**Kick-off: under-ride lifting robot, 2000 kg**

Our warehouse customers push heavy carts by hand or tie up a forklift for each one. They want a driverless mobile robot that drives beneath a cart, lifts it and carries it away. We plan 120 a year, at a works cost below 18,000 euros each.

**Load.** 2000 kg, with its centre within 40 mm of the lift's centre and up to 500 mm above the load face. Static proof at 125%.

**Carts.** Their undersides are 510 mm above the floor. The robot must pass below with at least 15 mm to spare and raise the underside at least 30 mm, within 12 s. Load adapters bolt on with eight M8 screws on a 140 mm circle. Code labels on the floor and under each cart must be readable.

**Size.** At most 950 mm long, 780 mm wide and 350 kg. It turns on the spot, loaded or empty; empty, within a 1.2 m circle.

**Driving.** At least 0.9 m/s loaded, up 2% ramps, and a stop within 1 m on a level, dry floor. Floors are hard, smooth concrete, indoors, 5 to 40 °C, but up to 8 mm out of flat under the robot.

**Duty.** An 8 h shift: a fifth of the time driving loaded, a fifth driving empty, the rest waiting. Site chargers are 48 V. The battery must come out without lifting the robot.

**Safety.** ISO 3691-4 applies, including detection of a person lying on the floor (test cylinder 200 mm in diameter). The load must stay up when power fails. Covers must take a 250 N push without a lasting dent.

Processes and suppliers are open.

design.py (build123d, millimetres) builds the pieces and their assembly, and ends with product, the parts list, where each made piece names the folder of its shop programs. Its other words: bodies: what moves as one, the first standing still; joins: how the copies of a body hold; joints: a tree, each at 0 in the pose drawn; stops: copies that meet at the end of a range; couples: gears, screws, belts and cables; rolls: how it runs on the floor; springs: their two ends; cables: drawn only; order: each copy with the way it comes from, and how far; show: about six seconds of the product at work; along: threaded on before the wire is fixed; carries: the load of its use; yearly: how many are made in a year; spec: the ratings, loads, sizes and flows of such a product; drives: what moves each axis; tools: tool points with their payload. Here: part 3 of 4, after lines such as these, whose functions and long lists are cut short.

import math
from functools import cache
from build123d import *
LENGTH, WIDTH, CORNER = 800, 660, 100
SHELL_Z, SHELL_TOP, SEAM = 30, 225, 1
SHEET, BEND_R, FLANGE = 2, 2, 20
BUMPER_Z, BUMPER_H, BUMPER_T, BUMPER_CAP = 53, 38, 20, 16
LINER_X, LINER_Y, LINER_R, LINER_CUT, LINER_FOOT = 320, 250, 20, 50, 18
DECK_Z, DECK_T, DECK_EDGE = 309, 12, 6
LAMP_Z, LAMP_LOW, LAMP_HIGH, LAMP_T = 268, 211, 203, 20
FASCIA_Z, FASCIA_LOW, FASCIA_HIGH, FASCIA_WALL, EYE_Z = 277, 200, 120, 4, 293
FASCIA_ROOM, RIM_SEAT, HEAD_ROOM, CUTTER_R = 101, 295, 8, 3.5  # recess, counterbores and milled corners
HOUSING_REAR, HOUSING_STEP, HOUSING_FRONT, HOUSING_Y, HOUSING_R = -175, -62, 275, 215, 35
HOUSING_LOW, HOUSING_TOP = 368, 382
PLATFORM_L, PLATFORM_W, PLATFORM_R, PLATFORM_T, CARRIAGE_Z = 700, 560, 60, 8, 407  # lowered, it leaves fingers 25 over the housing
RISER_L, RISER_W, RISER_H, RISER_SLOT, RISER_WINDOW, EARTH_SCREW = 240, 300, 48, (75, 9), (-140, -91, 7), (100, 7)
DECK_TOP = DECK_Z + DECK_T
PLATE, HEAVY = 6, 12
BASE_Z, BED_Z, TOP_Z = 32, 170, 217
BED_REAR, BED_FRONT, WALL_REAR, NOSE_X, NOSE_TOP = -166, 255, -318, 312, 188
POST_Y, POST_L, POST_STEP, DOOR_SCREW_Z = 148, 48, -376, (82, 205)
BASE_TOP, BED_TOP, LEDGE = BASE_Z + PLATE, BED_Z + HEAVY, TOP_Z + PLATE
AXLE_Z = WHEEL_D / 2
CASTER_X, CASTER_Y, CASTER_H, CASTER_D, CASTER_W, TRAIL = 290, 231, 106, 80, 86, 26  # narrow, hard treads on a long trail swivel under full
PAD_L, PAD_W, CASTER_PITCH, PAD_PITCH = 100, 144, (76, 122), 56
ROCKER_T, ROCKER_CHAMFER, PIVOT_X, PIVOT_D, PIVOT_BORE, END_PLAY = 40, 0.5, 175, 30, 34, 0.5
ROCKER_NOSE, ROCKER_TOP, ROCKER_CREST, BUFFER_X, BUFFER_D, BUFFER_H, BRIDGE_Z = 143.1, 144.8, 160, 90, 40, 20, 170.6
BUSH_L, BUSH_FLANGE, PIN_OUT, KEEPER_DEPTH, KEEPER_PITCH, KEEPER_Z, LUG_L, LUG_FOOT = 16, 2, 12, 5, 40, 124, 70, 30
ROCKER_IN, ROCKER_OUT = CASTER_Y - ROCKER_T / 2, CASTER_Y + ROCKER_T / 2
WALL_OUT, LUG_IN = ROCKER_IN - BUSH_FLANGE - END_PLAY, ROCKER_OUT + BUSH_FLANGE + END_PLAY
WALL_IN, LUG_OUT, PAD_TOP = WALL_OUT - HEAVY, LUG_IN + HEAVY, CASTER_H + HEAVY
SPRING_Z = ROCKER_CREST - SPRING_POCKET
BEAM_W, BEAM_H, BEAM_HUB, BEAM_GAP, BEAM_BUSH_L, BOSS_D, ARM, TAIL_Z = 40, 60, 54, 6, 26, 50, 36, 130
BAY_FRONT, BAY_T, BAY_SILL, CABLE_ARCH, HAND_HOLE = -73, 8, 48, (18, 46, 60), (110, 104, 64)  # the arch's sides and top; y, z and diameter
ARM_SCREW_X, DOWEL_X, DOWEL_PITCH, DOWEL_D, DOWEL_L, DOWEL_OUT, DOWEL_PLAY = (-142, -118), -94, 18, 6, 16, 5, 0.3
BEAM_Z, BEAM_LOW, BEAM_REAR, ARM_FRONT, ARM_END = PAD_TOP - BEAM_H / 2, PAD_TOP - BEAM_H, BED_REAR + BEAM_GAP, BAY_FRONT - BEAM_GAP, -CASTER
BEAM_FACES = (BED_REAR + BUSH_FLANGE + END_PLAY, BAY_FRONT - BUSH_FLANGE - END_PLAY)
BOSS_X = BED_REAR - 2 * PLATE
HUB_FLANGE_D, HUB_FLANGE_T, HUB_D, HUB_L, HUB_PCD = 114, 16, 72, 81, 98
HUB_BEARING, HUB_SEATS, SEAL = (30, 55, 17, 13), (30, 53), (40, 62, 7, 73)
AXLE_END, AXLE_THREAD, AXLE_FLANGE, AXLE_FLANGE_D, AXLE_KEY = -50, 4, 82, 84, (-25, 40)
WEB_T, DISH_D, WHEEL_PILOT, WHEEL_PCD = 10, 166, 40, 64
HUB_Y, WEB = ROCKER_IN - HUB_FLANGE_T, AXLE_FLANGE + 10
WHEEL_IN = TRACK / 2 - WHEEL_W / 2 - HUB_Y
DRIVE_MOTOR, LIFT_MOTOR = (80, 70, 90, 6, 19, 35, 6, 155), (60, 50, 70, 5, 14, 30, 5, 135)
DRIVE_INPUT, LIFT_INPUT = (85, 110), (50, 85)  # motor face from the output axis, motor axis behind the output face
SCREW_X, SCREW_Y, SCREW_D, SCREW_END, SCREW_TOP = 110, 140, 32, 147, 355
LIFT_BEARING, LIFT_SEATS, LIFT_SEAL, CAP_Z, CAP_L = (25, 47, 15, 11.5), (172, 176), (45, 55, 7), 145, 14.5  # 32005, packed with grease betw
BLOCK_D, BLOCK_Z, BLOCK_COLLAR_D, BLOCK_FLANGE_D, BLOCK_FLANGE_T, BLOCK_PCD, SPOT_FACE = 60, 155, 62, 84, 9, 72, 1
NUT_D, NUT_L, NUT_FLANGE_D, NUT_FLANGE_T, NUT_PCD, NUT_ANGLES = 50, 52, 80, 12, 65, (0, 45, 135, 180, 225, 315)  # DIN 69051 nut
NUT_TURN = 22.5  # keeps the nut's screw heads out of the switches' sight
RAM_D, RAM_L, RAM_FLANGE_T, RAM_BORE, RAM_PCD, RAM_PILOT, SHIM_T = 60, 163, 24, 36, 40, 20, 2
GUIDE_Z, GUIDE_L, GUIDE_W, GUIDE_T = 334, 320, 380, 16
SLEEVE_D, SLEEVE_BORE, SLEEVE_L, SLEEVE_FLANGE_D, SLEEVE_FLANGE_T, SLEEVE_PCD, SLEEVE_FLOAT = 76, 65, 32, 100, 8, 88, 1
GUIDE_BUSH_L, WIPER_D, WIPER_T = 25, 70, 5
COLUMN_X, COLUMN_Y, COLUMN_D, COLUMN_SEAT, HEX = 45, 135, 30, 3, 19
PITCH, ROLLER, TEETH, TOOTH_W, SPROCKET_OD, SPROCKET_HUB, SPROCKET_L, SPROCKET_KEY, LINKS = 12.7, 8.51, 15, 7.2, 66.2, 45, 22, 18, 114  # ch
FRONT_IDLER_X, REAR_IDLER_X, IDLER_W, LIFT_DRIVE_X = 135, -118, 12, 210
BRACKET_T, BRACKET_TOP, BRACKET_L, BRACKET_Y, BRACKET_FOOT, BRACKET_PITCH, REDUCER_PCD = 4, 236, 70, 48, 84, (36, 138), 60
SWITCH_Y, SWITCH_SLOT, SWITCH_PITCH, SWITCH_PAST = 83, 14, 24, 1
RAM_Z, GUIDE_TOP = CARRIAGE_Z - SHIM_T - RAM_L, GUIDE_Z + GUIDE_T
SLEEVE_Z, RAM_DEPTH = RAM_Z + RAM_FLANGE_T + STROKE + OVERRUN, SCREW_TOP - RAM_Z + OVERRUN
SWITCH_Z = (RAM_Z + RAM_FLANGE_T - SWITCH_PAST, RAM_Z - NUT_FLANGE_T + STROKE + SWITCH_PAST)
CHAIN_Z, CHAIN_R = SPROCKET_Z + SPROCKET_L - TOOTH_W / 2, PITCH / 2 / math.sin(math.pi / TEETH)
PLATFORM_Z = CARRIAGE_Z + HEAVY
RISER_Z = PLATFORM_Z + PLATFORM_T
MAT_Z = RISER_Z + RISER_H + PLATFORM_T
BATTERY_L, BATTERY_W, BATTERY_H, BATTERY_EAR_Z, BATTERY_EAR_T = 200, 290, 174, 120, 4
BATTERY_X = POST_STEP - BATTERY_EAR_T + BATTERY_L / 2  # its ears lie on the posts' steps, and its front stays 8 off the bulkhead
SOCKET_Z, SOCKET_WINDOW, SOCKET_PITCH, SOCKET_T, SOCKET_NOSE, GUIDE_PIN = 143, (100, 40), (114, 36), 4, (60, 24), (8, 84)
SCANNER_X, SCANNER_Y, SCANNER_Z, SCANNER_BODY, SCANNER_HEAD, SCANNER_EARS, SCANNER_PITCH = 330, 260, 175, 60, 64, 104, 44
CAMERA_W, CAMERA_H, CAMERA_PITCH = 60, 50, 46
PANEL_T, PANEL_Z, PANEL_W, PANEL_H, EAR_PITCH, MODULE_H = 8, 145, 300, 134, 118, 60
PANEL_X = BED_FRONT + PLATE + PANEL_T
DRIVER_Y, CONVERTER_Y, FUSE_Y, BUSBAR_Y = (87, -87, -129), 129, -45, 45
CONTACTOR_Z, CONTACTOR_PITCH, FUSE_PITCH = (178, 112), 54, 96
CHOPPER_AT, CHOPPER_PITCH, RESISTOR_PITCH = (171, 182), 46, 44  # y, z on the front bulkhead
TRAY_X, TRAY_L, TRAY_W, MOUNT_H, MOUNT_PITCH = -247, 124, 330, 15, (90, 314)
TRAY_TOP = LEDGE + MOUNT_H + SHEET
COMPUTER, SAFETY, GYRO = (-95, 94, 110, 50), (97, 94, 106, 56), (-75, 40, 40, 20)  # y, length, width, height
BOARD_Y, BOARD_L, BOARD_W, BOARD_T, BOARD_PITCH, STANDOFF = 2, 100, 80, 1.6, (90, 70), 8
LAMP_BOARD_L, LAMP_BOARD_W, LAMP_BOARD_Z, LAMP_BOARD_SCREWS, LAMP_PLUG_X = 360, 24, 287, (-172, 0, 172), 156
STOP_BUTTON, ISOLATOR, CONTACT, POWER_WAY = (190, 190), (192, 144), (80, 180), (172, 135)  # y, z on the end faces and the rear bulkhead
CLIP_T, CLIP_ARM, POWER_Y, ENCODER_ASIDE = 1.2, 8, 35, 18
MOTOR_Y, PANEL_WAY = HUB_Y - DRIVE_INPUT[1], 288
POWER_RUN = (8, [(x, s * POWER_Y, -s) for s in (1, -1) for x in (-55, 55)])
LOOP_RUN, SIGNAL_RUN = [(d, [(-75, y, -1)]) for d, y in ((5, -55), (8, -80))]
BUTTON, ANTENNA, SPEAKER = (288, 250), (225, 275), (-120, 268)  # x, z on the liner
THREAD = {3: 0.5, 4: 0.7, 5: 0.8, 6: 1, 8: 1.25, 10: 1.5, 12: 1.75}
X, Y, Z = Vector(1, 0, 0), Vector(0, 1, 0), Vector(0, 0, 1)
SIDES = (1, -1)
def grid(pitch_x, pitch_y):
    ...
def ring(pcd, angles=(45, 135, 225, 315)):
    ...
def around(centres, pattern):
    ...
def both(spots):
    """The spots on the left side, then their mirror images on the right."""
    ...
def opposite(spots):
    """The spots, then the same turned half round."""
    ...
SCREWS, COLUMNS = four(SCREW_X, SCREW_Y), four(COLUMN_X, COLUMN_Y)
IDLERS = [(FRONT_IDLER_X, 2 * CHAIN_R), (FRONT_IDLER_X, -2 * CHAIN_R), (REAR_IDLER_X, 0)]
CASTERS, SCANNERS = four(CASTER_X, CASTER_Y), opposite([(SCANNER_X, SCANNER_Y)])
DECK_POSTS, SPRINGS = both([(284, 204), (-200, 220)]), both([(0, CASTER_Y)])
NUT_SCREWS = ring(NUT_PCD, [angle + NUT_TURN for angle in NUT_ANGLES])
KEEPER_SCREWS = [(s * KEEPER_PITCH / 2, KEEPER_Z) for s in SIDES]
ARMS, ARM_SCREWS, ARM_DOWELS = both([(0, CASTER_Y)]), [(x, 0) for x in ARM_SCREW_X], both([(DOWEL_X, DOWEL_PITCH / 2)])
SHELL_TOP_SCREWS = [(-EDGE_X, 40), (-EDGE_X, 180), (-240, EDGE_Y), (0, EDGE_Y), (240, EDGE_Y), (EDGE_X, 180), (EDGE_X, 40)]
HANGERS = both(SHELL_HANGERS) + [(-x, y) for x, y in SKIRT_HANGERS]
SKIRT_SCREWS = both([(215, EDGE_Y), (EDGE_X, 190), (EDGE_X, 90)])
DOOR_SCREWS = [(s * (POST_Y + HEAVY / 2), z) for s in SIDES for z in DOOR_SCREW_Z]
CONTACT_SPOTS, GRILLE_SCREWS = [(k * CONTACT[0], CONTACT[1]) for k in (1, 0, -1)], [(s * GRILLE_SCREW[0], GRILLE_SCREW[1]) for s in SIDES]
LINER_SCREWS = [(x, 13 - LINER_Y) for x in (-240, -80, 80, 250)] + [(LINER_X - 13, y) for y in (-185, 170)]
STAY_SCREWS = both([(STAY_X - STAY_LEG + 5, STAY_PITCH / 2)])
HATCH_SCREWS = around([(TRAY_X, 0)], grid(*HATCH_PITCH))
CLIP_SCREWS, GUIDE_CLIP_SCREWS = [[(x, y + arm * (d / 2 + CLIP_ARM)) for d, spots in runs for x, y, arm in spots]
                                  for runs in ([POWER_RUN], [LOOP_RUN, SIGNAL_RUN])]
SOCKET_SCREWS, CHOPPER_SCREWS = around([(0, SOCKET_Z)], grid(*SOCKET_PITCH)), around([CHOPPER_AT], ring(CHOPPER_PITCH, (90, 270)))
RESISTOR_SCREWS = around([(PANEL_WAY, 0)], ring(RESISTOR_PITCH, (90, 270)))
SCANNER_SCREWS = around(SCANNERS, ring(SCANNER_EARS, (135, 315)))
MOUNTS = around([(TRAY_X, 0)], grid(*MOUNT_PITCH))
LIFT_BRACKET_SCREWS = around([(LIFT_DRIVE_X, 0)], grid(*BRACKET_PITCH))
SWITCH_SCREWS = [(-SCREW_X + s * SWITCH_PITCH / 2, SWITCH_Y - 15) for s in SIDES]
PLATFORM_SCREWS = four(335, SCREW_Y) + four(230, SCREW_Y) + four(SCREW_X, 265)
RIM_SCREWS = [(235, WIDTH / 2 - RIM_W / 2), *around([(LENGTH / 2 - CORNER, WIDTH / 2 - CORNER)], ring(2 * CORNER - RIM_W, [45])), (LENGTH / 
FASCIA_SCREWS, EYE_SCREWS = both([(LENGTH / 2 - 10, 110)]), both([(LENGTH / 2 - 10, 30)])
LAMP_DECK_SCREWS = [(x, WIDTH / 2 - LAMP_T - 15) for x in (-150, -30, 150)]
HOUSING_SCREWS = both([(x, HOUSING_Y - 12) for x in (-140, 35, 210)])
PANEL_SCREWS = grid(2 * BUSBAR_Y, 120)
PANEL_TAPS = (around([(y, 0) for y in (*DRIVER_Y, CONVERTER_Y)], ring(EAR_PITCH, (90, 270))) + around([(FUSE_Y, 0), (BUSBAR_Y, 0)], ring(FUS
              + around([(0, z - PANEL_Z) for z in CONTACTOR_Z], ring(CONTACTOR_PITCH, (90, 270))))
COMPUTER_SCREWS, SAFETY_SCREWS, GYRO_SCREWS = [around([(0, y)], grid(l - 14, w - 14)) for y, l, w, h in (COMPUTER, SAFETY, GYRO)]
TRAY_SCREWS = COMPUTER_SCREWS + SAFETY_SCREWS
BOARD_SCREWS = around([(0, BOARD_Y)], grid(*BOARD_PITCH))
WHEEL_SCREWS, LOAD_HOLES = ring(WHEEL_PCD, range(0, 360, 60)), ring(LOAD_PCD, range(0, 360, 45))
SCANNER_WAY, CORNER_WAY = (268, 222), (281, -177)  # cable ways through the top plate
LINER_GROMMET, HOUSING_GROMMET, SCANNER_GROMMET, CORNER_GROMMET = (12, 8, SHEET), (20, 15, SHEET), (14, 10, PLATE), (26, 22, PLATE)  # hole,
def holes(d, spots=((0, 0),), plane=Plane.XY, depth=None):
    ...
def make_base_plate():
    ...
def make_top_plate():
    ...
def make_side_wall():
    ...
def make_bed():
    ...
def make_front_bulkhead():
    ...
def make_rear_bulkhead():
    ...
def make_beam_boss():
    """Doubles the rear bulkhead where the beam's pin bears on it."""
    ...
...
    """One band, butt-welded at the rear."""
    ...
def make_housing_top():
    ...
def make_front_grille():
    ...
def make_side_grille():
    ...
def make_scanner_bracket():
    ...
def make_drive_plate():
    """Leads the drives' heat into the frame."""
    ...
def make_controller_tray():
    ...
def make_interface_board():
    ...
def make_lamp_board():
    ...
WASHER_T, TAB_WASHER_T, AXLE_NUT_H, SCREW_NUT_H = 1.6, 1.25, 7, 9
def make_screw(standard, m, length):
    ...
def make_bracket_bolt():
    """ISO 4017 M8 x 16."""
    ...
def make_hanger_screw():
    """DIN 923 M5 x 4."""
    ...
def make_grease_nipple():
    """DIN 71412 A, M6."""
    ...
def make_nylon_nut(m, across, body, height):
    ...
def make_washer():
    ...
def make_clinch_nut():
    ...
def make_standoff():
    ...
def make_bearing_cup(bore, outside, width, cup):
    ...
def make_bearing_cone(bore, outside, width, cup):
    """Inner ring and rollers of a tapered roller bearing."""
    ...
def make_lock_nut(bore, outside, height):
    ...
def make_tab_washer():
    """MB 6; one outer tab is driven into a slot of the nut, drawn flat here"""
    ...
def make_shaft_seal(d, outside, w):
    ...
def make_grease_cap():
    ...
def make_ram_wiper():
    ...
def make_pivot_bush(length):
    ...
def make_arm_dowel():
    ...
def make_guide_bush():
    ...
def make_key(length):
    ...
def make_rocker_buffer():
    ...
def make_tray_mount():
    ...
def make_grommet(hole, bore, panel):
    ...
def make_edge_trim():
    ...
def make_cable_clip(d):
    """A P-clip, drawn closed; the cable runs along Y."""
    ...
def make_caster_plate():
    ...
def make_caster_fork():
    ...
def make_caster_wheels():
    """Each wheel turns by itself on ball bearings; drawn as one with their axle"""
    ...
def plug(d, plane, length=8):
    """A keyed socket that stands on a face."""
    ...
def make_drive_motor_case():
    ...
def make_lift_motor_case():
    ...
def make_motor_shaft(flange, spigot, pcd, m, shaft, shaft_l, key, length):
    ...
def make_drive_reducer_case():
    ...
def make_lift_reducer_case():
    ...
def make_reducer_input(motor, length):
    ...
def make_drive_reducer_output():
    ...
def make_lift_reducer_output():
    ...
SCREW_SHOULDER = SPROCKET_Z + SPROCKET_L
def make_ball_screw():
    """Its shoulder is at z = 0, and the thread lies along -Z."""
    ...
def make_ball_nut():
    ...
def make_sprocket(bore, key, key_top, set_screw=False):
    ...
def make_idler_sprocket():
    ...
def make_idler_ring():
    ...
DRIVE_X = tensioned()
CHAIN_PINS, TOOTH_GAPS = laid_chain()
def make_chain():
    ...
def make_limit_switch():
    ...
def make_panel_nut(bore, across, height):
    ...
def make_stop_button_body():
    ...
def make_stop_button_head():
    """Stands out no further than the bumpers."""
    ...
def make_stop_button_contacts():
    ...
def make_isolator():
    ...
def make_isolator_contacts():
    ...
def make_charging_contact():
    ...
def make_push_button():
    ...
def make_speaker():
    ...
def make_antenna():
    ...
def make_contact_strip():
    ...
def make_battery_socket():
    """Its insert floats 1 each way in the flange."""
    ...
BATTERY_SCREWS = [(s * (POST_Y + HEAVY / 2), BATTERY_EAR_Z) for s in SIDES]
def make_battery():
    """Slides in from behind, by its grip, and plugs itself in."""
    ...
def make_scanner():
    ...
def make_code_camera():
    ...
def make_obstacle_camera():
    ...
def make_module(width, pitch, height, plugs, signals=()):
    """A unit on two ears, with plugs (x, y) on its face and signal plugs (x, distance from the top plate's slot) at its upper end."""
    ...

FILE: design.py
DRIVER = (40, EAR_PITCH, MODULE_H, ((0, -35), (0, -13), (0, 20), (0, 42)), ((13, 5), (13, -5), (-13, -5)))  # encoder, motor, minus, plus; safety lead, and two for CAN
CONVERTER = (40, EAR_PITCH, MODULE_H, ((0, -35), (0, 42)), ((13, 4),))
CONTACTOR = (44, CONTACTOR_PITCH, MODULE_H, ((-12, 0), (12, 0)), ((13, 4),))
FUSE = (30, FUSE_PITCH, MODULE_H, ((0, -26), (0, 8), (0, 32)))
BUSBAR = (36, FUSE_PITCH, MODULE_H, [(x, y) for y in range(-35, 36, 14) for x in (-9, 9)])  # six minus terminals, then six plus
CHOPPER, RESISTOR = (36, CHOPPER_PITCH, MODULE_H + PANEL_T, ((0, -9), (0, 9))), (18, RESISTOR_PITCH, 16, ((0, -8), (0, 8)))
COMPUTER_PLUGS = [(y, z) for z in (20, 40) for y in (-44, -26, -8, 10, 28, 44)]
SAFETY_PLUGS = [(y, z) for z in (18, 33, 48) for y in range(45, -46, -15)]


def make_controller(y, length, width, height, plugs):
    with BuildPart() as p:
        with BuildSketch():
            RectangleRounded(length, width, 3)
        extrude(amount=height)
        for across, z in plugs:
            plug(9, Plane((length / 2, across, z), Y, X), 5)
        holes(4, grid(length - 14, width - 14), depth=10)
    return p.part


# ---------------------------------------------------------------- where each copy stands; left before right
def at(x, y, z, up=Z, along=None):
    return Location(Plane((x, y, z), along or (Y if abs(up.X) > 0.9 else X), up))


def on(spots, z, up=Z):
    return [at(x, y, z, up) for x, y in spots]


def within(frames, spots=((0, 0),), z=0, turned_over=False):
    return [frame * at(x, y, z, -Z if turned_over else Z) for frame in frames for x, y in spots]


def upright(inner, thickness):
    """A plate drawn in x and z, the same way round on both sides."""
    return [at(0, inner + thickness, 0, -Y), at(0, -inner, 0, -Y)]


def outward(x, y, z=0):
    return [at(x, s * y, z, s * Y, -s * X) for s in SIDES]


def clips(d, spots, z=BASE_TOP, up=Z):
    return [at(x, y, z, up, arm * Y) for x, y, arm in spots]


def geared(spots, z):
    return [at(x, y, z, -Z, TOOTH_GAPS[round(x), round(y)]) for x, y in spots]


HOME, HALF_TURNS = [Location()], [Location(), Rot(0, 0, 180)]
ROCKER_KEEPERS, BEAM_KEEPER = outward(PIVOT_X, LUG_OUT), [at(BAY_FRONT + BAY_T, 0, BEAM_Z - AXLE_Z, X)]
HUBS = [at(0, s * HUB_Y, AXLE_Z, s * Y) for s in SIDES]
DRIVE_MOTORS = [at(DRIVE_INPUT[0], s * MOTOR_Y, AXLE_Z, -X) for s in SIDES]
LIFT_REDUCER = [at(DRIVE_X, 0, BRACKET_TOP, -Z, -Y)]
LIFT_MOTOR_AT = [at(DRIVE_X, -LIFT_INPUT[0], BRACKET_TOP + LIFT_INPUT[1], Y)]
RAMS = [at(x, y, RAM_Z, Z, Y if y > 0 else -Y) for x, y in SCREWS]
SCANNERS_AT = [turn * Pos(SCANNER_X, SCANNER_Y, SCANNER_Z) * Rot(0, 0, 45) for turn in HALF_TURNS]
BUMPERS = [turn * at(LENGTH / 2 - CORNER, s * (WIDTH / 2 - CORNER), BUMPER_Z, s * Z) for turn in HALF_TURNS for s in SIDES]
LAMPS = [turn * at(0, WIDTH / 2 - LAMP_T, 0, Y, -X) for turn in HALF_TURNS]
LAMP_STANDOFFS = [(x, LAMP_BOARD_Z) for x in LAMP_BOARD_SCREWS]
PANEL = [at(PANEL_X, 0, PANEL_Z, X)]
TRAY = [at(TRAY_X, 0, TRAY_TOP)]
STOP_BUTTONS = [turn * at(LENGTH / 2, -STOP_BUTTON[0], STOP_BUTTON[1], X) for turn in HALF_TURNS]
RELEASE_AT, ISOLATOR_AT = [[at(POST_STEP, s * ISOLATOR[0], ISOLATOR[1], -X)] for s in SIDES]
CONTACTS = [at(-LENGTH / 2, y, z, -X) for y, z in CONTACT_SPOTS]
RISER_SIDES = outward(0, RISER_W / 2 - PLATFORM_T - 2, RISER_Z)
BUTTONS = [turn * at(BUTTON[0], -LINER_Y, BUTTON[1], -Y) for turn in HALF_TURNS]
ANTENNAS = [at(s * ANTENNA[0], LINER_Y, ANTENNA[1], Y) for s in SIDES]
SPEAKER_AT = [at(SPEAKER[0], LINER_Y, SPEAKER[1], Y)]
SWITCHES = [at(-SCREW_X, SWITCH_Y, z, Y) for z in SWITCH_Z]

PLACES = {
    "Base plate": [at(0, 0, BASE_Z)], "Top plate": [at(0, 0, TOP_Z)], "Bed": [at(0, 0, BED_Z)], "Side wall": upright(WALL_IN, HEAVY),
    "Front bulkhead": [at(BED_FRONT, 0, 0, X)], "Rear bulkhead": [at(BED_REAR - PLATE, 0, 0, X)], "Door post": upright(POST_Y, HEAVY),
    "Isolator tab": [at(POST_STEP, s * ISOLATOR[0], ISOLATOR[1], X, s * Y) for s in SIDES], "End stay": HOME, "Hanger screw": on(HANGERS, BASE_Z, -Z),
    "Bridge": [at(0, 0, BRIDGE_Z), at(0, 0, BRIDGE_Z + HEAVY, -Z)], "Lug": outward(PIVOT_X, LUG_IN), "Rear pad": on(CASTERS[2:], CASTER_H),
    "Rocker": upright(ROCKER_IN, ROCKER_T), "Caster pad": on(CASTERS[:2], CASTER_H), "Pivot pin": outward(PIVOT_X, WALL_IN, AXLE_Z), "Keeper": ROCKER_KEEPERS + BEAM_KEEPER,
    "Pivot bush": [at(PIVOT_X, s * (CASTER_Y + k * ROCKER_T / 2), AXLE_Z, s * k * Y) for s in SIDES for k in SIDES],
    "Rocker buffer": [at(x, s * CASTER_Y, z) for s in SIDES for x, z in BUFFER_SEATS], "Rocker spring": on(SPRINGS, SPRING_Z), "Spring seat": on(SPRINGS, TOP_Z, -Z),
    "Beam bulkhead": [at(BAY_FRONT, 0, 0, X)], "Beam boss": [at(BOSS_X, 0, BEAM_Z, X)], "Beam pin": [at(BOSS_X, 0, BEAM_Z, X)], "Balance beam": [at(0, 0, BEAM_LOW)],
    "Beam bush": [at(x, 0, BEAM_Z, way) for x, way in zip(BEAM_FACES, (-X, X))], "Beam arm": on(ARMS, PAD_TOP), "Arm dowel": on(around(ARMS, ARM_DOWELS), PAD_TOP + DOWEL_OUT - DOWEL_L),
    "Hub housing": HUBS, "Axle": HUBS, "Wheel rim": within(HUBS, z=WHEEL_IN), "Tyre": within(HUBS, z=WHEEL_IN), "Shaft seal": within(HUBS, z=SEAL[3] + SEAL[2], turned_over=True),
    "Hub bearing cup": [hub * at(0, 0, z, up) for hub in HUBS for z, up in zip(HUB_SEATS, (-Z, Z))],
    "Hub spacer": within(HUBS, z=HUB_SEATS[0]), "Tab washer": within(HUBS, z=AXLE_NUT, turned_over=True), "Axle nut": within(HUBS, z=AXLE_NUT - TAB_WASHER_T, turned_over=True),

    "Axle key": within(HUBS, [(AXLE_KEY_FLOOR, 0)], AXLE_KEY[0]),
    "Drive reducer case": HUBS, "Drive reducer output": HUBS, "Drive reducer input": DRIVE_MOTORS, "Drive motor case": DRIVE_MOTORS, "Drive motor shaft": DRIVE_MOTORS,
    "Caster plate": on(CASTERS, 0), "Caster fork": on(CASTERS, 0), "Caster wheels": [at(x + TRAIL, y, CASTER_D / 2, Y) for x, y in CASTERS],
    "Bearing block": on(SCREWS, BLOCK_Z), "Lift bearing cup": [at(x, y, z, up) for x, y in SCREWS for z, up in zip(LIFT_SEATS, (-Z, Z))],
    "Screw nut": on(SCREWS, LIFT_SEATS[0] - LIFT_BEARING[2], -Z), "Ball screw": geared(SCREWS, SCREW_SHOULDER), "Sprocket key": within(geared(SCREWS, SCREW_SHOULDER), [(8.5, 0)], SPROCKET_L / 2),
    "Screw sprocket": geared(SCREWS, CHAIN_Z), "Ball nut": [ram * Rot(0, 0, NUT_TURN) for ram in RAMS], "Ram": RAMS, "Column": on(COLUMNS, BED_TOP - COLUMN_SEAT), "Guide plate": [at(0, 0, GUIDE_Z)],
    "Guide sleeve": on(SCREWS, SLEEVE_Z), "Guide bush": on(SCREWS, SLEEVE_Z + WIPER_SEAT - GUIDE_BUSH_L), "Ram wiper": on(SCREWS, SLEEVE_Z + WIPER_SEAT),
    "Block seal": on(SCREWS, BLOCK_Z + BLOCK_L, -Z), "Grease cap": on(SCREWS, CAP_Z), "Grease nipple": [ram * Location(NIPPLE_FACE) for ram in RAMS], "Ram shim": within(RAMS, z=RAM_L),
    "Bracket washer": on(LIFT_BRACKET_SCREWS, BED_TOP + BRACKET_T), "Bracket screw": on(LIFT_BRACKET_SCREWS, BED_TOP + BRACKET_T + WASHER_T),
    "Idler post": on(IDLERS, BED_TOP), "Idler sprocket": geared(IDLERS, CHAIN_Z), "Idler ring": on(IDLERS, CHAIN_Z), "Chain": [at(0, 0, CHAIN_Z)],
    "Motor bracket": [at(DRIVE_X, 0, BED_TOP)], "Lift reducer case": LIFT_REDUCER, "Lift reducer output": geared([(DRIVE_X, 0)], BRACKET_TOP), "Drive sprocket": geared([(DRIVE_X, 0)], CHAIN_Z),
    "Lift reducer input": LIFT_MOTOR_AT, "Lift motor case": LIFT_MOTOR_AT, "Lift motor shaft": LIFT_MOTOR_AT,
    "Switch bracket": [at(-SCREW_X, SWITCH_Y, GUIDE_Z)], "Limit switch": SWITCHES, "Limit switch nut": [switch * Pos(0, 0, z) for z in (0, SHEET + 4) for switch in SWITCHES],
    "Carriage": [at(0, 0, CARRIAGE_Z)], "Platform": [at(0, 0, PLATFORM_Z)], "Riser top": [at(0, 0, RISER_Z + RISER_H)],
    "Riser end": [turn * at(RISER_L / 2 - HEAVY, 0, RISER_Z, X) for turn in HALF_TURNS], "Riser side": RISER_SIDES, "Load mat": [at(0, 0, MAT_Z)],
    "Left shell": HOME, "Right shell": HOME, "Shell ring": [turn * Pos(0, 0, LEDGE) for turn in HALF_TURNS], "Front skirt": HALF_TURNS[:1], "Rear skirt": HALF_TURNS[1:],
    "Bumper": BUMPERS, "Contact strip": BUMPERS[::2], "Through strip": BUMPERS[1::2], "Front liner": HALF_TURNS[:1], "Rear liner": HALF_TURNS[1:],
    "Deck": [at(0, 0, DECK_Z)], "Deck post": on(DECK_POSTS, LEDGE), "Deck post nut": on(DECK_POSTS, TOP_Z, -Z), "Hatch": [at(TRAY_X, 0, DECK_TOP)],
    "Left rim": HALF_TURNS, "Right rim": HALF_TURNS, "Fascia": HALF_TURNS, "Obstacle camera": HALF_TURNS,
    "Lamp lens": LAMPS, "Lamp bracket": HALF_TURNS, "Lamp board": within(LAMPS, [(0, LAMP_BOARD_Z)], STANDOFF - SHEET), "Lamp standoff": within(LAMPS, LAMP_STANDOFFS, -SHEET),
    "Housing wall": HOME, "Housing top": HOME, "Housing nut": on(HOUSING_SCREWS, DECK_TOP + SHEET),
    "Front grille": [at(HOUSING_FRONT - 2 * SHEET, 0, 0, X)], "Grille nut": [at(HOUSING_FRONT - 2 * SHEET, y, z, -X) for y, z in GRILLE_SCREWS],
    "Side grille": upright(HOUSING_Y - 2 * SHEET, SHEET),
    "Scanner bracket": SCANNERS_AT, "Scanner": SCANNERS_AT, "Scanner bracket nut": on(SCANNER_SCREWS, TOP_Z - SHEET, -Z),
    "Code camera": [at(0, 0, BED_Z, -Z), at(0, 0, RISER_Z)], "Battery": [at(BATTERY_X, 0, BASE_TOP)], "Battery socket": [at(BED_REAR - PLATE, 0, SOCKET_Z, -X)],
    "Brake chopper": [at(BED_FRONT + PLATE, *CHOPPER_AT, X)], "Precharge resistor": [at(PANEL_WAY, 0, BASE_TOP)],
    "Drive plate": within(PANEL, z=-PANEL_T), "Servo drive": within(PANEL, [(y, 0) for y in DRIVER_Y]), "Converter": within(PANEL, [(CONVERTER_Y, 0)]),
    "Contactor": within(PANEL, [(0, z - PANEL_Z) for z in CONTACTOR_Z]), "Main fuse": within(PANEL, [(FUSE_Y, 0)]), "Distribution block": within(PANEL, [(BUSBAR_Y, 0)]),
    "Tray mount": on(MOUNTS, LEDGE), "Tray nut": on(MOUNTS, TRAY_TOP),
    "Controller tray": within(TRAY, z=-SHEET), "Computer": within(TRAY, [(0, COMPUTER[0])]), "Safety controller": within(TRAY, [(0, SAFETY[0])]),
    "Inertial unit": [at(0, GYRO[0], BED_TOP, Z, -X)], "Board standoff": within(TRAY, BOARD_SCREWS, -SHEET), "Interface board": within(TRAY, [(0, BOARD_Y)], STANDOFF - SHEET),
    "Stop button body": STOP_BUTTONS, "Stop button head": STOP_BUTTONS, "Stop button nut": STOP_BUTTONS, "Stop button contacts": STOP_BUTTONS,
    "Isolator": ISOLATOR_AT, "Isolator nut": within(ISOLATOR_AT, z=SHEET - PLATE), "Isolator contacts": ISOLATOR_AT,
    "Release switch": RELEASE_AT, "Release switch nut": within(RELEASE_AT, z=SHEET - PLATE), "Release switch contacts": RELEASE_AT, "Charging contact": CONTACTS, "Charging contact nut": CONTACTS,
    "Push button": BUTTONS, "Push button nut": BUTTONS, "Antenna": ANTENNAS, "Antenna nut": ANTENNAS, "Speaker": SPEAKER_AT, "Speaker nut": SPEAKER_AT,
    "Liner grommet": [turn * place for turn in HALF_TURNS for place in (at(-LAMP_PLUG_X, -LINER_Y, LAMP_BOARD_Z, Y), at(LINER_X, 0, EYE_Z, -X))],
    "Scanner grommet": on(opposite([SCANNER_WAY]), TOP_Z), "Corner grommet": on(opposite([CORNER_WAY]), TOP_Z), "Housing grommet": [at(0, 0, HOUSING_TOP - SHEET)],
    "Bulkhead grommet": [at(BED_REAR - PLATE, s * POWER_WAY[0], POWER_WAY[1], X) for s in SIDES], "Edge trim": [at(PANEL_WAY, 0, TOP_Z)],
    "Power cable clip": clips(*POWER_RUN),
    "Loop cable clip": clips(*LOOP_RUN, GUIDE_Z, -Z), "Signal cable clip": clips(*SIGNAL_RUN, GUIDE_Z, -Z),
}
PLACES["Hub bearing cone"], PLACES["Lift bearing cone"] = PLACES["Hub bearing cup"], PLACES["Lift bearing cup"]

# Each kind of screw: standard, thread, length, places. Headed ones are class 10.9; all but those in acrylic are set with medium thread locker.
FASTENERS = {
    "Caster screw": ("ISO4762", 8, 20, on(around(CASTERS, grid(*CASTER_PITCH)), CASTER_H - 8, -Z)),
    "Pad screw": ("ISO4762", 8, 35, on(both([(x, CASTER_Y) for x in PAD_SCREW_X]), ROCKER_NOSE)),
    "Hub screw": ("ISO4762", 8, 70, within(HUBS, ring(HUB_PCD), HUB_FLANGE_T + ROCKER_T)),
    "Wheel screw": ("ISO4762", 8, 20, within(HUBS, WHEEL_SCREWS, WEB + WEB_T)),
    "Drive motor screw": ("ISO4762", 6, 20, within(DRIVE_MOTORS, ring(DRIVE_MOTOR[2]), -8, True)),
    "Keeper screw": ("ISO4762", 6, 16, within(ROCKER_KEEPERS, KEEPER_SCREWS, PLATE)),
    "Beam keeper screw": ("ISO4762", 6, 12, within(BEAM_KEEPER, KEEPER_SCREWS, PLATE)),
    "Arm screw": ("ISO4762", 12, 80, on(around(ARMS, ARM_SCREWS), BEAM_LOW, -Z)),  # class 10.9
    "Seat screw": ("ISO10642", 6, 16, on(SPRINGS, LEDGE)),
    "Block screw": ("ISO4762", 6, 20, on(around(SCREWS, ring(BLOCK_PCD)), BED_Z, -Z)),
    "Ball nut screw": ("ISO4762", 8, 20, within(RAMS, NUT_SCREWS, -NUT_FLANGE_T, True)),
    "Column screw": ("ISO4762", 10, 25, on(COLUMNS, BED_Z, -Z) + on(COLUMNS, GUIDE_TOP)),
    "Sleeve screw": ("ISO4762", 6, 16, on(around(SCREWS, ring(SLEEVE_PCD)), GUIDE_TOP + SLEEVE_FLANGE_T)),
    "Idler screw": ("ISO4762", 10, 45, on(IDLERS, CHAIN_Z + IDLER_W / 2)),
    "Reducer screw": ("ISO4762", 5, 12, within(LIFT_REDUCER, ring(REDUCER_PCD), BRACKET_T)),
    "Lift motor screw": ("ISO4762", 5, 20, within(LIFT_MOTOR_AT, ring(LIFT_MOTOR[2]), -8, True)),
    "Set screw": ("ISO4026", 6, 12, [PLACES["Drive sprocket"][0] * at(0, 22, SPROCKET_L / 2, Y)]),
    "Switch bracket screw": ("ISO4762", 5, 12, on(SWITCH_SCREWS, GUIDE_Z - SHEET, -Z)),
    "Ram screw": ("ISO10642", 8, 30, on(around(SCREWS, ring(RAM_PCD)), PLATFORM_Z)),
    "Platform screw": ("ISO10642", 8, 20, on(PLATFORM_SCREWS, RISER_Z)),
    "Lower camera screw": ("ISO4762", 4, 20, on(grid(CAMERA_PITCH, CAMERA_PITCH), BED_TOP)),
    "Upper camera screw": ("ISO4762", 4, 16, on(grid(CAMERA_PITCH, CAMERA_PITCH), PLATFORM_Z, -Z)),
    "Earth screw": ("ISO7380", 4, 8, within(RISER_SIDES, [(-EARTH_SCREW[0], EARTH_SCREW[1])], PLATFORM_T)),
    "Battery screw": ("ISO4762", 6, 16, [at(POST_STEP - BATTERY_EAR_T, y, z, -X) for y, z in BATTERY_SCREWS]),
    "Socket screw": ("ISO7380", 4, 10, within(PLACES["Battery socket"], grid(*SOCKET_PITCH), SOCKET_T)),
    "Door screw": ("ISO7380", 5, 12, [at(-LENGTH / 2, y, z, -X) for y, z in DOOR_SCREWS]),
    "Chopper screw": ("ISO4762", 4, 10, [at(BED_FRONT + PLATE + 3, y, z, X) for y, z in CHOPPER_SCREWS]),
    "Resistor screw": ("ISO4762", 4, 10, on(RESISTOR_SCREWS, BASE_TOP + 3)),
    "Inertial unit screw": ("ISO4762", 4, 20, on(GYRO_SCREWS, BED_Z, -Z)),
    "Grille screw": ("ISO7380", 4, 8, [at(HOUSING_FRONT, y, z, X) for y, z in GRILLE_SCREWS]),
    "Drive plate screw": ("ISO4762", 6, 16, within(PANEL, PANEL_SCREWS)),
    "Module screw": ("ISO4762", 4, 10, within(PANEL, PANEL_TAPS, 3)),
    "Clip screw": ("ISO7380", 4, 8, on(CLIP_SCREWS, BASE_TOP + 2 * CLIP_T)),
    "Guide clip screw": ("ISO7380", 4, 8, on(GUIDE_CLIP_SCREWS, GUIDE_Z - 2 * CLIP_T, -Z)),
    "Stay screw": ("ISO10642", 4, 10, on(STAY_SCREWS, LEDGE) + on(STAY_SCREWS, BASE_Z, -Z)),
    "Hatch screw": ("ISO7380", 4, 8, on(HATCH_SCREWS, DECK_TOP + SHEET)),
    "Controller screw": ("ISO7380", 4, 8, within(TRAY, TRAY_SCREWS, -SHEET, True)),
    "Board screw": ("ISO7380", 3, 6, within(TRAY, BOARD_SCREWS, STANDOFF - SHEET + BOARD_T)),
    "Scanner screw": ("ISO7380", 4, 8, within(SCANNERS_AT, grid(SCANNER_PITCH, SCANNER_PITCH), -SHEET, True)),
    "Scanner bracket screw": ("ISO7380", 4, 12, on(SCANNER_SCREWS, LEDGE)),
    "Liner screw": ("ISO7380", 4, 8, on(opposite(LINER_SCREWS), LEDGE + SHEET)),
    "Shell screw": ("ISO7380", 4, 8, on(both(SHELL_TOP_SCREWS), SHELL_TOP)),
    "Skirt screw": ("ISO7380", 5, 8, on(SKIRT_SCREWS, SHELL_Z, -Z)),
    "Deck screw": ("ISO10642", 8, 25, on(DECK_POSTS, DECK_TOP)),
    "Rim screw": ("ISO4762", 4, 20, on(opposite(both(RIM_SCREWS) + FASCIA_SCREWS), RIM_SEAT, -Z)),
    "Obstacle camera screw": ("ISO7380", 4, 10, on(opposite(EYE_SCREWS), FASCIA_Z, -Z)),
    "Lamp bracket screw": ("ISO7380", 4, 8, on(opposite(LAMP_DECK_SCREWS), DECK_Z - SHEET, -Z)),
    "Lens screw": ("ISO7380", 4, 12, within(LAMPS, LENS_SCREWS, -SHEET, True)),
    "Lamp board screw": ("ISO7380", 3, 6, within(LAMPS, LAMP_STANDOFFS, STANDOFF - SHEET + BOARD_T)),
    "Housing screw": ("ISO7380", 4, 16, on(HOUSING_SCREWS, DECK_Z, -Z)),
}
PLACES.update({name: row[3] for name, row in FASTENERS.items()})


def placed(name, piece=None):
    piece = piece or make_screw(*FASTENERS[name][:3])
    return [place * piece for place in PLACES[name]]


if __name__ == "__main__":
    assembly = Compound(children=[
        *placed("Base plate", make_base_plate()),  # Base plate
        *placed("Top plate", make_top_plate()),  # Top plate
        *placed("Bed", make_bed()),  # Bed
        *placed("Side wall", make_side_wall()),  # Side wall
        *placed("Front bulkhead", make_front_bulkhead()),  # Front bulkhead
        *placed("Rear bulkhead", make_rear_bulkhead()),  # Rear bulkhead
        *placed("Door post", make_door_post()),  # Door post
        *placed("Isolator tab", make_isolator_tab()),  # Isolator tab
        *placed("End stay", make_end_stay()),  # End stay
        *placed("Hanger screw", make_hanger_screw()),  # Hanger screw
        *placed("Bridge", make_bridge()),  # Bridge
        *placed("Lug", make_lug()),  # Lug
        *placed("Rear pad", make_rear_pad()),  # Rear pad
        *placed("Rocker", make_rocker()),  # Rocker
        *placed("Caster pad", make_caster_pad()),  # Caster pad
        *placed("Pivot pin", make_pivot_pin()),  # Pivot pin
        *placed("Keeper", make_keeper()),  # Keeper
        *placed("Pivot bush", make_pivot_bush(BUSH_L)),  # Pivot bush
        *placed("Rocker buffer", make_rocker_buffer()),  # Rocker buffer
        *placed("Rocker spring", make_rocker_spring()),  # Rocker spring
        *placed("Spring seat", make_spring_seat()),  # Spring seat
        *placed("Beam bulkhead", make_beam_bulkhead()),  # Beam bulkhead
        *placed("Beam boss", make_beam_boss()),  # Beam boss
        *placed("Balance beam", make_balance_beam()),  # Balance beam
        *placed("Beam arm", make_beam_arm()),  # Beam arm
        *placed("Beam pin", make_beam_pin()),  # Beam pin
        *placed("Beam bush", make_pivot_bush(BEAM_BUSH_L)),  # Beam bush
        *placed("Arm dowel", make_arm_dowel()),  # Arm dowel
        *placed("Hub housing", make_hub_housing()),  # Hub housing
        *placed("Axle", make_axle()),  # Axle
        *placed("Wheel rim", make_wheel_rim()),  # Wheel rim
        *placed("Tyre", make_tyre()),  # Tyre
        *placed("Shaft seal", make_shaft_seal(*SEAL[:3])),  # Shaft seal
        *placed("Hub bearing cup", make_bearing_cup(*HUB_BEARING)),  # Hub bearing cup
        *placed("Hub spacer", make_hub_spacer()),  # Hub spacer
        *placed("Tab washer", make_tab_washer()),  # Tab washer
        *placed("Axle nut", make_lock_nut(30, 45, AXLE_NUT_H)),  # Axle nut
        *placed("Axle key", make_key(AXLE_KEY[1])),  # Axle key
        *placed("Drive reducer case", make_drive_reducer_case()),  # Drive reducer case
        *placed("Drive reducer output", make_drive_reducer_output()),  # Drive reducer output
        *placed("Drive reducer input", make_reducer_input(DRIVE_MOTOR, DRIVE_INPUT[0] - 21)),  # Drive reducer input
        *placed("Drive motor case", make_drive_motor_case()),  # Drive motor case
        *placed("Drive motor shaft", make_motor_shaft(*DRIVE_MOTOR)),  # Drive motor shaft
        *placed("Caster plate", make_caster_plate()),  # Caster plate
        *placed("Caster fork", make_caster_fork()),  # Caster fork
        *placed("Caster wheels", make_caster_wheels()),  # Caster wheels
        *placed("Bearing block", make_bearing_block()),  # Bearing block
        *placed("Lift bearing cup", make_bearing_cup(*LIFT_BEARING)),  # Lift bearing cup
        *placed("Block seal", make_shaft_seal(*LIFT_SEAL)),  # Block seal
        *placed("Grease cap", make_grease_cap()),  # Grease cap
        *placed("Screw nut", make_lock_nut(25, 38, SCREW_NUT_H)),  # Screw nut
        *placed("Ball screw", make_ball_screw()),  # Ball screw
        *placed("Sprocket key", make_key(SPROCKET_KEY)),  # Sprocket key
        *placed("Screw sprocket", make_sprocket(25, 8, 15.8)),  # Screw sprocket
        *placed("Ball nut", make_ball_nut()),  # Ball nut
        *placed("Ram", make_ram()),  # Ram
        *placed("Ram shim", make_ram_shim()),  # Ram shim
        *placed("Grease nipple", make_grease_nipple()),  # Grease nipple
        *placed("Column", make_column()),  # Column
        *placed("Guide plate", make_guide_plate()),  # Guide plate
        *placed("Guide sleeve", make_guide_sleeve()),  # Guide sleeve
        *placed("Guide bush", make_guide_bush()),  # Guide bush
        *placed("Ram wiper", make_ram_wiper()),  # Ram wiper
        *placed("Idler post", make_idler_post()),  # Idler post
        *placed("Idler sprocket", make_idler_sprocket()),  # Idler sprocket
        *placed("Idler ring", make_idler_ring()),  # Idler ring
        *placed("Chain", make_chain()),  # Chain
        *placed("Motor bracket", make_motor_bracket()),  # Motor bracket
        *placed("Bracket washer", make_washer()),  # Bracket washer
        *placed("Lift reducer case", make_lift_reducer_case()),  # Lift reducer case
        *placed("Lift reducer output", make_lift_reducer_output()),  # Lift reducer output
        *placed("Drive sprocket", make_sprocket(20, 6, 12.8, set_screw=True)),  # Drive sprocket
        *placed("Lift reducer input", make_reducer_input(LIFT_MOTOR, LIFT_INPUT[0] - 15)),  # Lift reducer input
        *placed("Lift motor case", make_lift_motor_case()),  # Lift motor case
        *placed("Lift motor shaft", make_motor_shaft(*LIFT_MOTOR)),  # Lift motor shaft
        *placed("Switch bracket", make_switch_bracket()),  # Switch bracket
        *placed("Limit switch", make_limit_switch()),  # Limit switch
        *placed("Limit switch nut", make_panel_nut(8, 13, 4)),  # Limit switch nut
        *placed("Carriage", make_carriage()),  # Carriage
        *placed("Platform", make_platform()),  # Platform
        *placed("Riser top", make_riser_top()),  # Riser top
        *placed("Riser end", make_riser_end()),  # Riser end
        *placed("Riser side", make_riser_side()),  # Riser side
        *placed("Load mat", make_load_mat()),  # Load mat
        *placed("Left shell", make_left_shell()),  # Left shell
        *placed("Right shell", make_right_shell()),  # Right shell
        *placed("Shell ring", make_shell_ring()),  # Shell ring
        *placed("Front skirt", make_front_skirt()),  # Front skirt
        *placed("Rear skirt", make_rear_skirt()),  # Rear skirt
        *placed("Bumper", make_bumper()),  # Bumper
        *placed("Contact strip", make_contact_strip()),  # Contact strip
        *placed("Through strip", make_contact_strip()),  # Through strip
        *placed("Front liner", make_front_liner()),  # Front liner
        *placed("Rear liner", make_rear_liner()),  # Rear liner
        *placed("Deck", make_deck()),  # Deck
        *placed("Deck post", make_deck_post()),  # Deck post
        *placed("Deck post nut", make_nylon_nut(8, 13, 6.8, 9.2)),  # Deck post nut
        *placed("Hatch", make_hatch()),  # Hatch
        *placed("Left rim", make_left_rim()),  # Left rim
        *placed("Right rim", make_right_rim()),  # Right rim
        *placed("Fascia", make_fascia()),  # Fascia
        *placed("Obstacle camera", make_obstacle_camera()),  # Obstacle camera
        *placed("Lamp lens", make_lamp_lens()),  # Lamp lens
        *placed("Lamp bracket", make_lamp_bracket()),  # Lamp bracket
        *placed("Lamp board", make_lamp_board()),  # Lamp board
        *placed("Lamp standoff", make_standoff()),  # Lamp standoff
        *placed("Housing wall", make_housing_wall()),  # Housing wall
        *placed("Housing top", make_housing_top()),  # Housing top
        *placed("Front grille", make_front_grille()),  # Front grille
        *placed("Grille nut", make_clinch_nut()),  # Grille nut
        *placed("Side grille", make_side_grille()),  # Side grille
        *placed("Housing nut", make_clinch_nut()),  # Housing nut
        *placed("Scanner bracket", make_scanner_bracket()),  # Scanner bracket
        *placed("Scanner", make_scanner()),  # Scanner
        *placed("Scanner bracket nut", make_clinch_nut()),  # Scanner bracket nut
        *placed("Code camera", make_code_camera()),  # Code camera
        *placed("Battery", make_battery()),  # Battery
        *placed("Battery socket", make_battery_socket()),  # Battery socket
        *placed("Drive plate", make_drive_plate()),  # Drive plate

        *placed("Servo drive", make_module(*DRIVER)),  # Servo drive
        *placed("Converter", make_module(*CONVERTER)),  # Converter
        *placed("Contactor", make_module(*CONTACTOR)),  # Contactor
        *placed("Main fuse", make_module(*FUSE)),  # Main fuse
        *placed("Distribution block", make_module(*BUSBAR)),  # Distribution block
        *placed("Brake chopper", make_module(*CHOPPER)),  # Brake chopper
        *placed("Precharge resistor", make_module(*RESISTOR)),  # Precharge resistor
        *placed("Tray mount", make_tray_mount()),  # Tray mount
        *placed("Tray nut", make_nylon_nut(4, 7, 3.2, 5)),  # Tray nut
        *placed("Controller tray", make_controller_tray()),  # Controller tray
        *placed("Computer", make_controller(*COMPUTER, COMPUTER_PLUGS)),  # Computer
        *placed("Safety controller", make_controller(*SAFETY, SAFETY_PLUGS)),  # Safety controller
        *placed("Inertial unit", make_controller(*GYRO, [(0, 14)])),  # Inertial unit
        *placed("Board standoff", make_standoff()),  # Board standoff
        *placed("Interface board", make_interface_board()),  # Interface board
        *placed("Stop button body", make_stop_button_body()),  # Stop button body
        *placed("Stop button head", make_stop_button_head()),  # Stop button head
        *placed("Stop button nut", make_panel_nut(16, 19, 4)),  # Stop button nut
        *placed("Stop button contacts", make_stop_button_contacts()),  # Stop button contacts
        *placed("Isolator", make_isolator()),  # Isolator
        *placed("Isolator nut", make_panel_nut(22, 26, 6)),  # Isolator nut
        *placed("Isolator contacts", make_isolator_contacts()),  # Isolator contacts
        *placed("Release switch", make_isolator()),  # Release switch
        *placed("Release switch nut", make_panel_nut(22, 26, 6)),  # Release switch nut
        *placed("Release switch contacts", make_isolator_contacts()),  # Release switch contacts
        *placed("Charging contact", make_charging_contact()),  # Charging contact
        *placed("Charging contact nut", make_panel_nut(16, 19, 5)),  # Charging contact nut
        *placed("Push button", make_push_button()),  # Push button
        *placed("Push button nut", make_panel_nut(12, 14, 2.5)),  # Push button nut
        *placed("Antenna", make_antenna()),  # Antenna
        *placed("Antenna nut", make_panel_nut(6.35, 8, 2)),  # Antenna nut
        *placed("Speaker", make_speaker()),  # Speaker
        *placed("Speaker nut", make_panel_nut(30, 36, 4)),  # Speaker nut
        *placed("Liner grommet", make_grommet(*LINER_GROMMET)),  # Liner grommet
        *placed("Scanner grommet", make_grommet(*SCANNER_GROMMET)),  # Scanner grommet
        *placed("Corner grommet", make_grommet(*CORNER_GROMMET)),  # Corner grommet
        *placed("Housing grommet", make_grommet(*HOUSING_GROMMET)),  # Housing grommet
        *placed("Bulkhead grommet", make_grommet(*CORNER_GROMMET)),  # Bulkhead grommet
        *placed("Edge trim", make_edge_trim()),  # Edge trim
        *placed("Power cable clip", make_cable_clip(POWER_RUN[0])),  # Power cable clip
        *placed("Loop cable clip", make_cable_clip(LOOP_RUN[0])),  # Loop cable clip
        *placed("Signal cable clip", make_cable_clip(SIGNAL_RUN[0])),  # Signal cable clip
        *placed("Hub bearing cone", make_bearing_cone(*HUB_BEARING)),  # Hub bearing cone
        *placed("Lift bearing cone", make_bearing_cone(*LIFT_BEARING)),  # Lift bearing cone
        *placed("Caster screw"),  # Caster screw
        *placed("Pad screw"),  # Pad screw
        *placed("Hub screw"),  # Hub screw
        *placed("Wheel screw"),  # Wheel screw
        *placed("Drive motor screw"),  # Drive motor screw
        *placed("Keeper screw"),  # Keeper screw
        *placed("Beam keeper screw"),  # Beam keeper screw
        *placed("Arm screw"),  # Arm screw
        *placed("Seat screw"),  # Seat screw
        *placed("Block screw"),  # Block screw
        *placed("Ball nut screw"),  # Ball nut screw
        *placed("Column screw"),  # Column screw
        *placed("Sleeve screw"),  # Sleeve screw
        *placed("Idler screw"),  # Idler screw
        *placed("Bracket screw", make_bracket_bolt()),  # Bracket screw
        *placed("Reducer screw"),  # Reducer screw
        *placed("Lift motor screw"),  # Lift motor screw
        *placed("Set screw"),  # Set screw
        *placed("Switch bracket screw"),  # Switch bracket screw
        *placed("Ram screw"),  # Ram screw
        *placed("Platform screw"),  # Platform screw
        *placed("Lower camera screw"),  # Lower camera screw
        *placed("Upper camera screw"),  # Upper camera screw
        *placed("Battery screw"),  # Battery screw
        *placed("Earth screw"),  # Earth screw
        *placed("Socket screw"),  # Socket screw
        *placed("Door screw"),  # Door screw
        *placed("Chopper screw"),  # Chopper screw
        *placed("Resistor screw"),  # Resistor screw
        *placed("Inertial unit screw"),  # Inertial unit screw
        *placed("Grille screw"),  # Grille screw
        *placed("Drive plate screw"),  # Drive plate screw
        *placed("Module screw"),  # Module screw
        *placed("Clip screw"),  # Clip screw
        *placed("Guide clip screw"),  # Guide clip screw
        *placed("Stay screw"),  # Stay screw
        *placed("Hatch screw"),  # Hatch screw
        *placed("Controller screw"),  # Controller screw
        *placed("Board screw"),  # Board screw
        *placed("Scanner screw"),  # Scanner screw
        *placed("Scanner bracket screw"),  # Scanner bracket screw
        *placed("Liner screw"),  # Liner screw
        *placed("Shell screw"),  # Shell screw
        *placed("Skirt screw"),  # Skirt screw
        *placed("Deck screw"),  # Deck screw
        *placed("Rim screw"),  # Rim screw
        *placed("Obstacle camera screw"),  # Obstacle camera screw
        *placed("Lamp bracket screw"),  # Lamp bracket screw
        *placed("Lens screw"),  # Lens screw
        *placed("Lamp board screw"),  # Lamp board screw
        *placed("Housing screw"),  # Housing screw
    ])


# ---------------------------------------------------------------- the product
def copies(*names):
    return [f"{name}-{k + 1}" for name in names for k in range(len(PLACES[name]))]


def share(k, parts, *names):
    """Of each kind, the copies that belong to the k-th of several like units."""
    return [c for name in names for c in copies(name)[k * len(PLACES[name]) // parts:(k + 1) * len(PLACES[name]) // parts]]


def made(material, finish, *names, **more):
    return {name: {"folder": name.lower().replace(" ", "_"), "material": material, "finish": finish, **more} for name in names}


def bought(what, material, finish, grams, *threads):
    return {"bought": what, "material": material, "finish": finish, "grams": grams, **({"threads": sum(threads, [])} if threads else {})}


def male(d, z0, z1, pitch=None):
    return [{"male": True, "d": d, "pitch": pitch or THREAD[d], "from": [0, 0, z0], "to": [0, 0, z1]}]


def female(d, z0, z1, pitch=None, spots=((0, 0),), plane=Plane.XY):
    return [{"male": False, "d": d, "pitch": pitch or THREAD[d], "from": list(plane.from_local_coords((x, y, z0))), "to": list(plane.from_local_coords((x, y, z1)))} for x, y in spots]


def panel_nut(d, pitch, height, material="steel", finish="nickel", grams=4):
    return bought(f"panel nut M{d}x{pitch}", material, finish, grams, female(d, -SHEET, -SHEET - height, pitch))


def reducer_taps(m, pcd, thread, inlet, motor):
    return female(m, 0, -thread, spots=ring(pcd)) + female(motor[3], 0, -13, spots=ring(motor[2]), plane=Plane((inlet[0], 0, -inlet[1]), Y, X))


def controller(what, grams, y, length, width, height):
    return bought(what, "aluminium", "dark grey paint", grams, female(4, 0, 10, spots=grid(length - 14, width - 14)))


S355, SHEET_STEEL, BLACK, WHITE, ZINC = "structural steel S355", "steel DC01", "black paint", "white paint", "zinc steel"
WHEEL_REDUCER, LIFT_GEARBOX = "right-angle planetary reducer 30:1, 200 N m, hollow output 25", "right-angle planetary reducer 40:1, 60 N m, output shaft 20"
WHEEL_SERVO = "servo motor 48 V 1000 W, 3.2 N m, 3000 rpm, with 24 V brake of 4 N m and safety encoder"
LIFT_SERVO = "servo motor 48 V 400 W, 1.27 N m, 3000 rpm, with 24 V brake of 1.3 N m and absolute encoder"
CASTER, BALL_SCREW = f"twin-wheel swivel castor 80 mm, treads 2 x 35, trail {TRAIL}, cast polyamide, 1200 kg", "ball screw 32 x 5 with DIN 69051 flange nut, end machined"
STOP_UNIT, ISOLATOR_UNIT = "low emergency stop button 16 mm, 29 mm head, twist release, two NC contacts", "battery isolator switch 22 mm, 60 V 150 A"
RELEASE_UNIT = "selector switch 22 mm, 24 V 6 A, three changeover contacts"
FRAME = ("Base plate", "Top plate", "Bed", "Side wall", "Front bulkhead", "Rear bulkhead", "Door post", "Isolator tab", "Bridge", "Lug", "Rear pad")

PIECES = {
    **made(S355, BLACK, *FRAME, "Rocker", "Platform", "Carriage", "Riser top", "Riser end", "Riser side"),
    **made(S355, ZINC, "Caster pad", "Keeper", "Guide plate", "Motor bracket", "End stay"),
    **made("alloy steel 42CrMo4", "steel", "Pivot pin"),
    **made("alloy steel 42CrMo4", "blackened steel", "Axle", threads=male(HUB_BEARING[0], AXLE_THREAD, AXLE_NUT, AXLE_PITCH)),
    **made("steel C45", "blackened steel", "Hub housing", "Bearing block", "Guide sleeve", "Column", "Ram"),
    **made("steel C45", "steel", "Hub spacer"), **made(SHEET_STEEL, "steel", "Ram shim"),
    **made("free-cutting steel 11SMnPb30", ZINC, "Spring seat", "Idler post"),
    **made("free-cutting steel 11SMnPb30", ZINC, "Deck post", threads=male(STUD, -STUD_L, -STUD_RELIEF[1])),
    **made("cast iron", "dark grey paint", "Wheel rim"),
    **made("TPU", "grey rubber", "Tyre"), **made("rubber NBR", "black rubber", "Load mat"),
    **made("spring steel", "spring steel", "Rocker spring"),
    **made("mild steel S235", WHITE, "Left shell", "Right shell", "Shell ring"),
    **made(SHEET_STEEL, BLACK, "Front skirt", "Rear skirt", "Front liner", "Rear liner", "Housing wall", "Housing top", "Front grille", "Side grille", "Hatch"),
    **made(SHEET_STEEL, ZINC, "Switch bracket", "Scanner bracket", "Lamp bracket", "Controller tray"),
    **made("foam", "#26282b rubber", "Bumper"),  # integral-skin polyurethane, soft enough to press the contact strip
    **made("aluminium 6061-T6", BLACK, "Deck"),
    **made("aluminium 6061-T6", "aluminium", "Drive plate"),
    **made("acetal (POM)", "white plastic", "Left rim", "Right rim"),
    **made("acetal (POM)", "black plastic", "Fascia"),
    **made("acrylic", "#1490f0 plastic", "Lamp lens"),
    **made("FR4", "green plastic", "Interface board"),
    **made("FR4", "white plastic", "Lamp board"),
    **made(S355, BLACK, "Beam bulkhead", "Beam boss", "Balance beam", "Beam arm"), **made("alloy steel 42CrMo4", "steel", "Beam pin"),
    "Pivot bush": bought("flanged composite bush 30 x 34 x 16", "steel", "steel", 31),
    "Beam bush": bought("flanged composite bush 30 x 34 x 26", "steel", "steel", 47), "Arm dowel": {"bought": f"ISO2338 {DOWEL_D}x{DOWEL_L}"},
    "Guide bush": bought("wrapped composite bush 60 x 65 x 25", "steel", "steel", 92), "Ram wiper": bought("rod wiper 60 x 70 x 5, NBR in a steel case", "rubber NBR", "black rubber", 16),
    "Block seal": bought("shaft seal 45 x 55 x 7 AS, NBR", "rubber NBR", "black rubber", 13), "Grease cap": bought("grease cap 47 mm, pressed steel", "steel", ZINC, 27),
    "Grease nipple": bought("cone-head lubricating nipple M6 x 1", "steel", ZINC, 3.1, male(6, 0, -5.5)),
    "Hanger screw": bought("shoulder screw DIN 923 M5 x 4", "steel", ZINC, 4, male(5, 0, -7)),
    "Rocker buffer": bought("polyurethane buffer 40 x 20, 90 Shore A, M8 stud", "rubber", "black rubber", 58, male(8, 0, -15)),
    "Tray mount": bought("rubber buffer mount 15 x 15 M4, two studs 10 mm", "rubber", "black rubber", 7, male(4, 0, -10), male(4, MOUNT_H, MOUNT_H + 10)),
    "Shaft seal": bought("shaft seal 40 x 62 x 7 AS, NBR", "rubber NBR", "black rubber", 27),
    "Hub bearing cup": bought("tapered roller bearing 32006", "steel", "steel", 56), "Hub bearing cone": bought("tapered roller bearing 32006", "steel", "steel", 114),
    "Lift bearing cup": bought("tapered roller bearing 32005", "steel", "steel", 36), "Lift bearing cone": bought("tapered roller bearing 32005", "steel", "steel", 74),
    "Axle nut": bought("shaft nut KM 6, M30x1.5", "steel", "steel", 44, female(30, 0, AXLE_NUT_H, 1.5)), "Tab washer": bought("tab washer MB 6", "steel", "steel", 8),
    "Screw nut": bought("shaft nut KMK 5, M25x1.5, with locking insert", "steel", "steel", 40, female(25, 0, SCREW_NUT_H, 1.5)),
    "Axle key": bought("parallel key DIN 6885 A 8 x 7 x 40", "steel", "steel", 17), "Sprocket key": bought("parallel key DIN 6885 A 8 x 7 x 18", "steel", "steel", 7),
    "Drive reducer case": bought(WHEEL_REDUCER, "steel", "grey paint", 5300, reducer_taps(8, HUB_PCD, 17, DRIVE_INPUT, DRIVE_MOTOR)),
    "Drive reducer output": bought(WHEEL_REDUCER, "steel", "steel", 1200), "Drive reducer input": bought(WHEEL_REDUCER, "steel", "steel", 250),
    "Drive motor case": bought(WHEEL_SERVO, "aluminium", BLACK, 3200), "Drive motor shaft": bought(WHEEL_SERVO, "steel", "steel", 740),
    "Lift reducer case": bought(LIFT_GEARBOX, "steel", "grey paint", 2000, reducer_taps(5, REDUCER_PCD, 11, LIFT_INPUT, LIFT_MOTOR)),
    "Lift reducer output": bought(LIFT_GEARBOX, "steel", "steel", 600), "Lift reducer input": bought(LIFT_GEARBOX, "steel", "steel", 100),
    "Lift motor case": bought(LIFT_SERVO, "aluminium", BLACK, 1450), "Lift motor shaft": bought(LIFT_SERVO, "steel", "steel", 400),
    "Caster plate": bought(CASTER, "steel", ZINC, 950), "Caster fork": bought(CASTER, "steel", ZINC, 900), "Caster wheels": bought(CASTER, "PA6", "#9a4a22 plastic", 900),
    "Ball screw": bought(BALL_SCREW, "steel", "steel", 1030, male(25, SCREW_SHOULDER - SCREW_END, SCREW_SHOULDER - LIFT_SEATS[0] + LIFT_BEARING[2] - 1, 1.5)),
    "Ball nut": bought(BALL_SCREW, "steel", "steel", 619),
    "Screw sprocket": bought("sprocket 08B-1, 15 hardened teeth, bore 25 with keyway", "steel", "blackened steel", 250),
    "Drive sprocket": bought("sprocket 08B-1, 15 hardened teeth, bore 20 with keyway", "steel", "blackened steel", 280,
                             female(6, 0, 10 - SPROCKET_HUB / 2, plane=Plane((0, SPROCKET_HUB / 2, SPROCKET_L / 2), X, Y))),
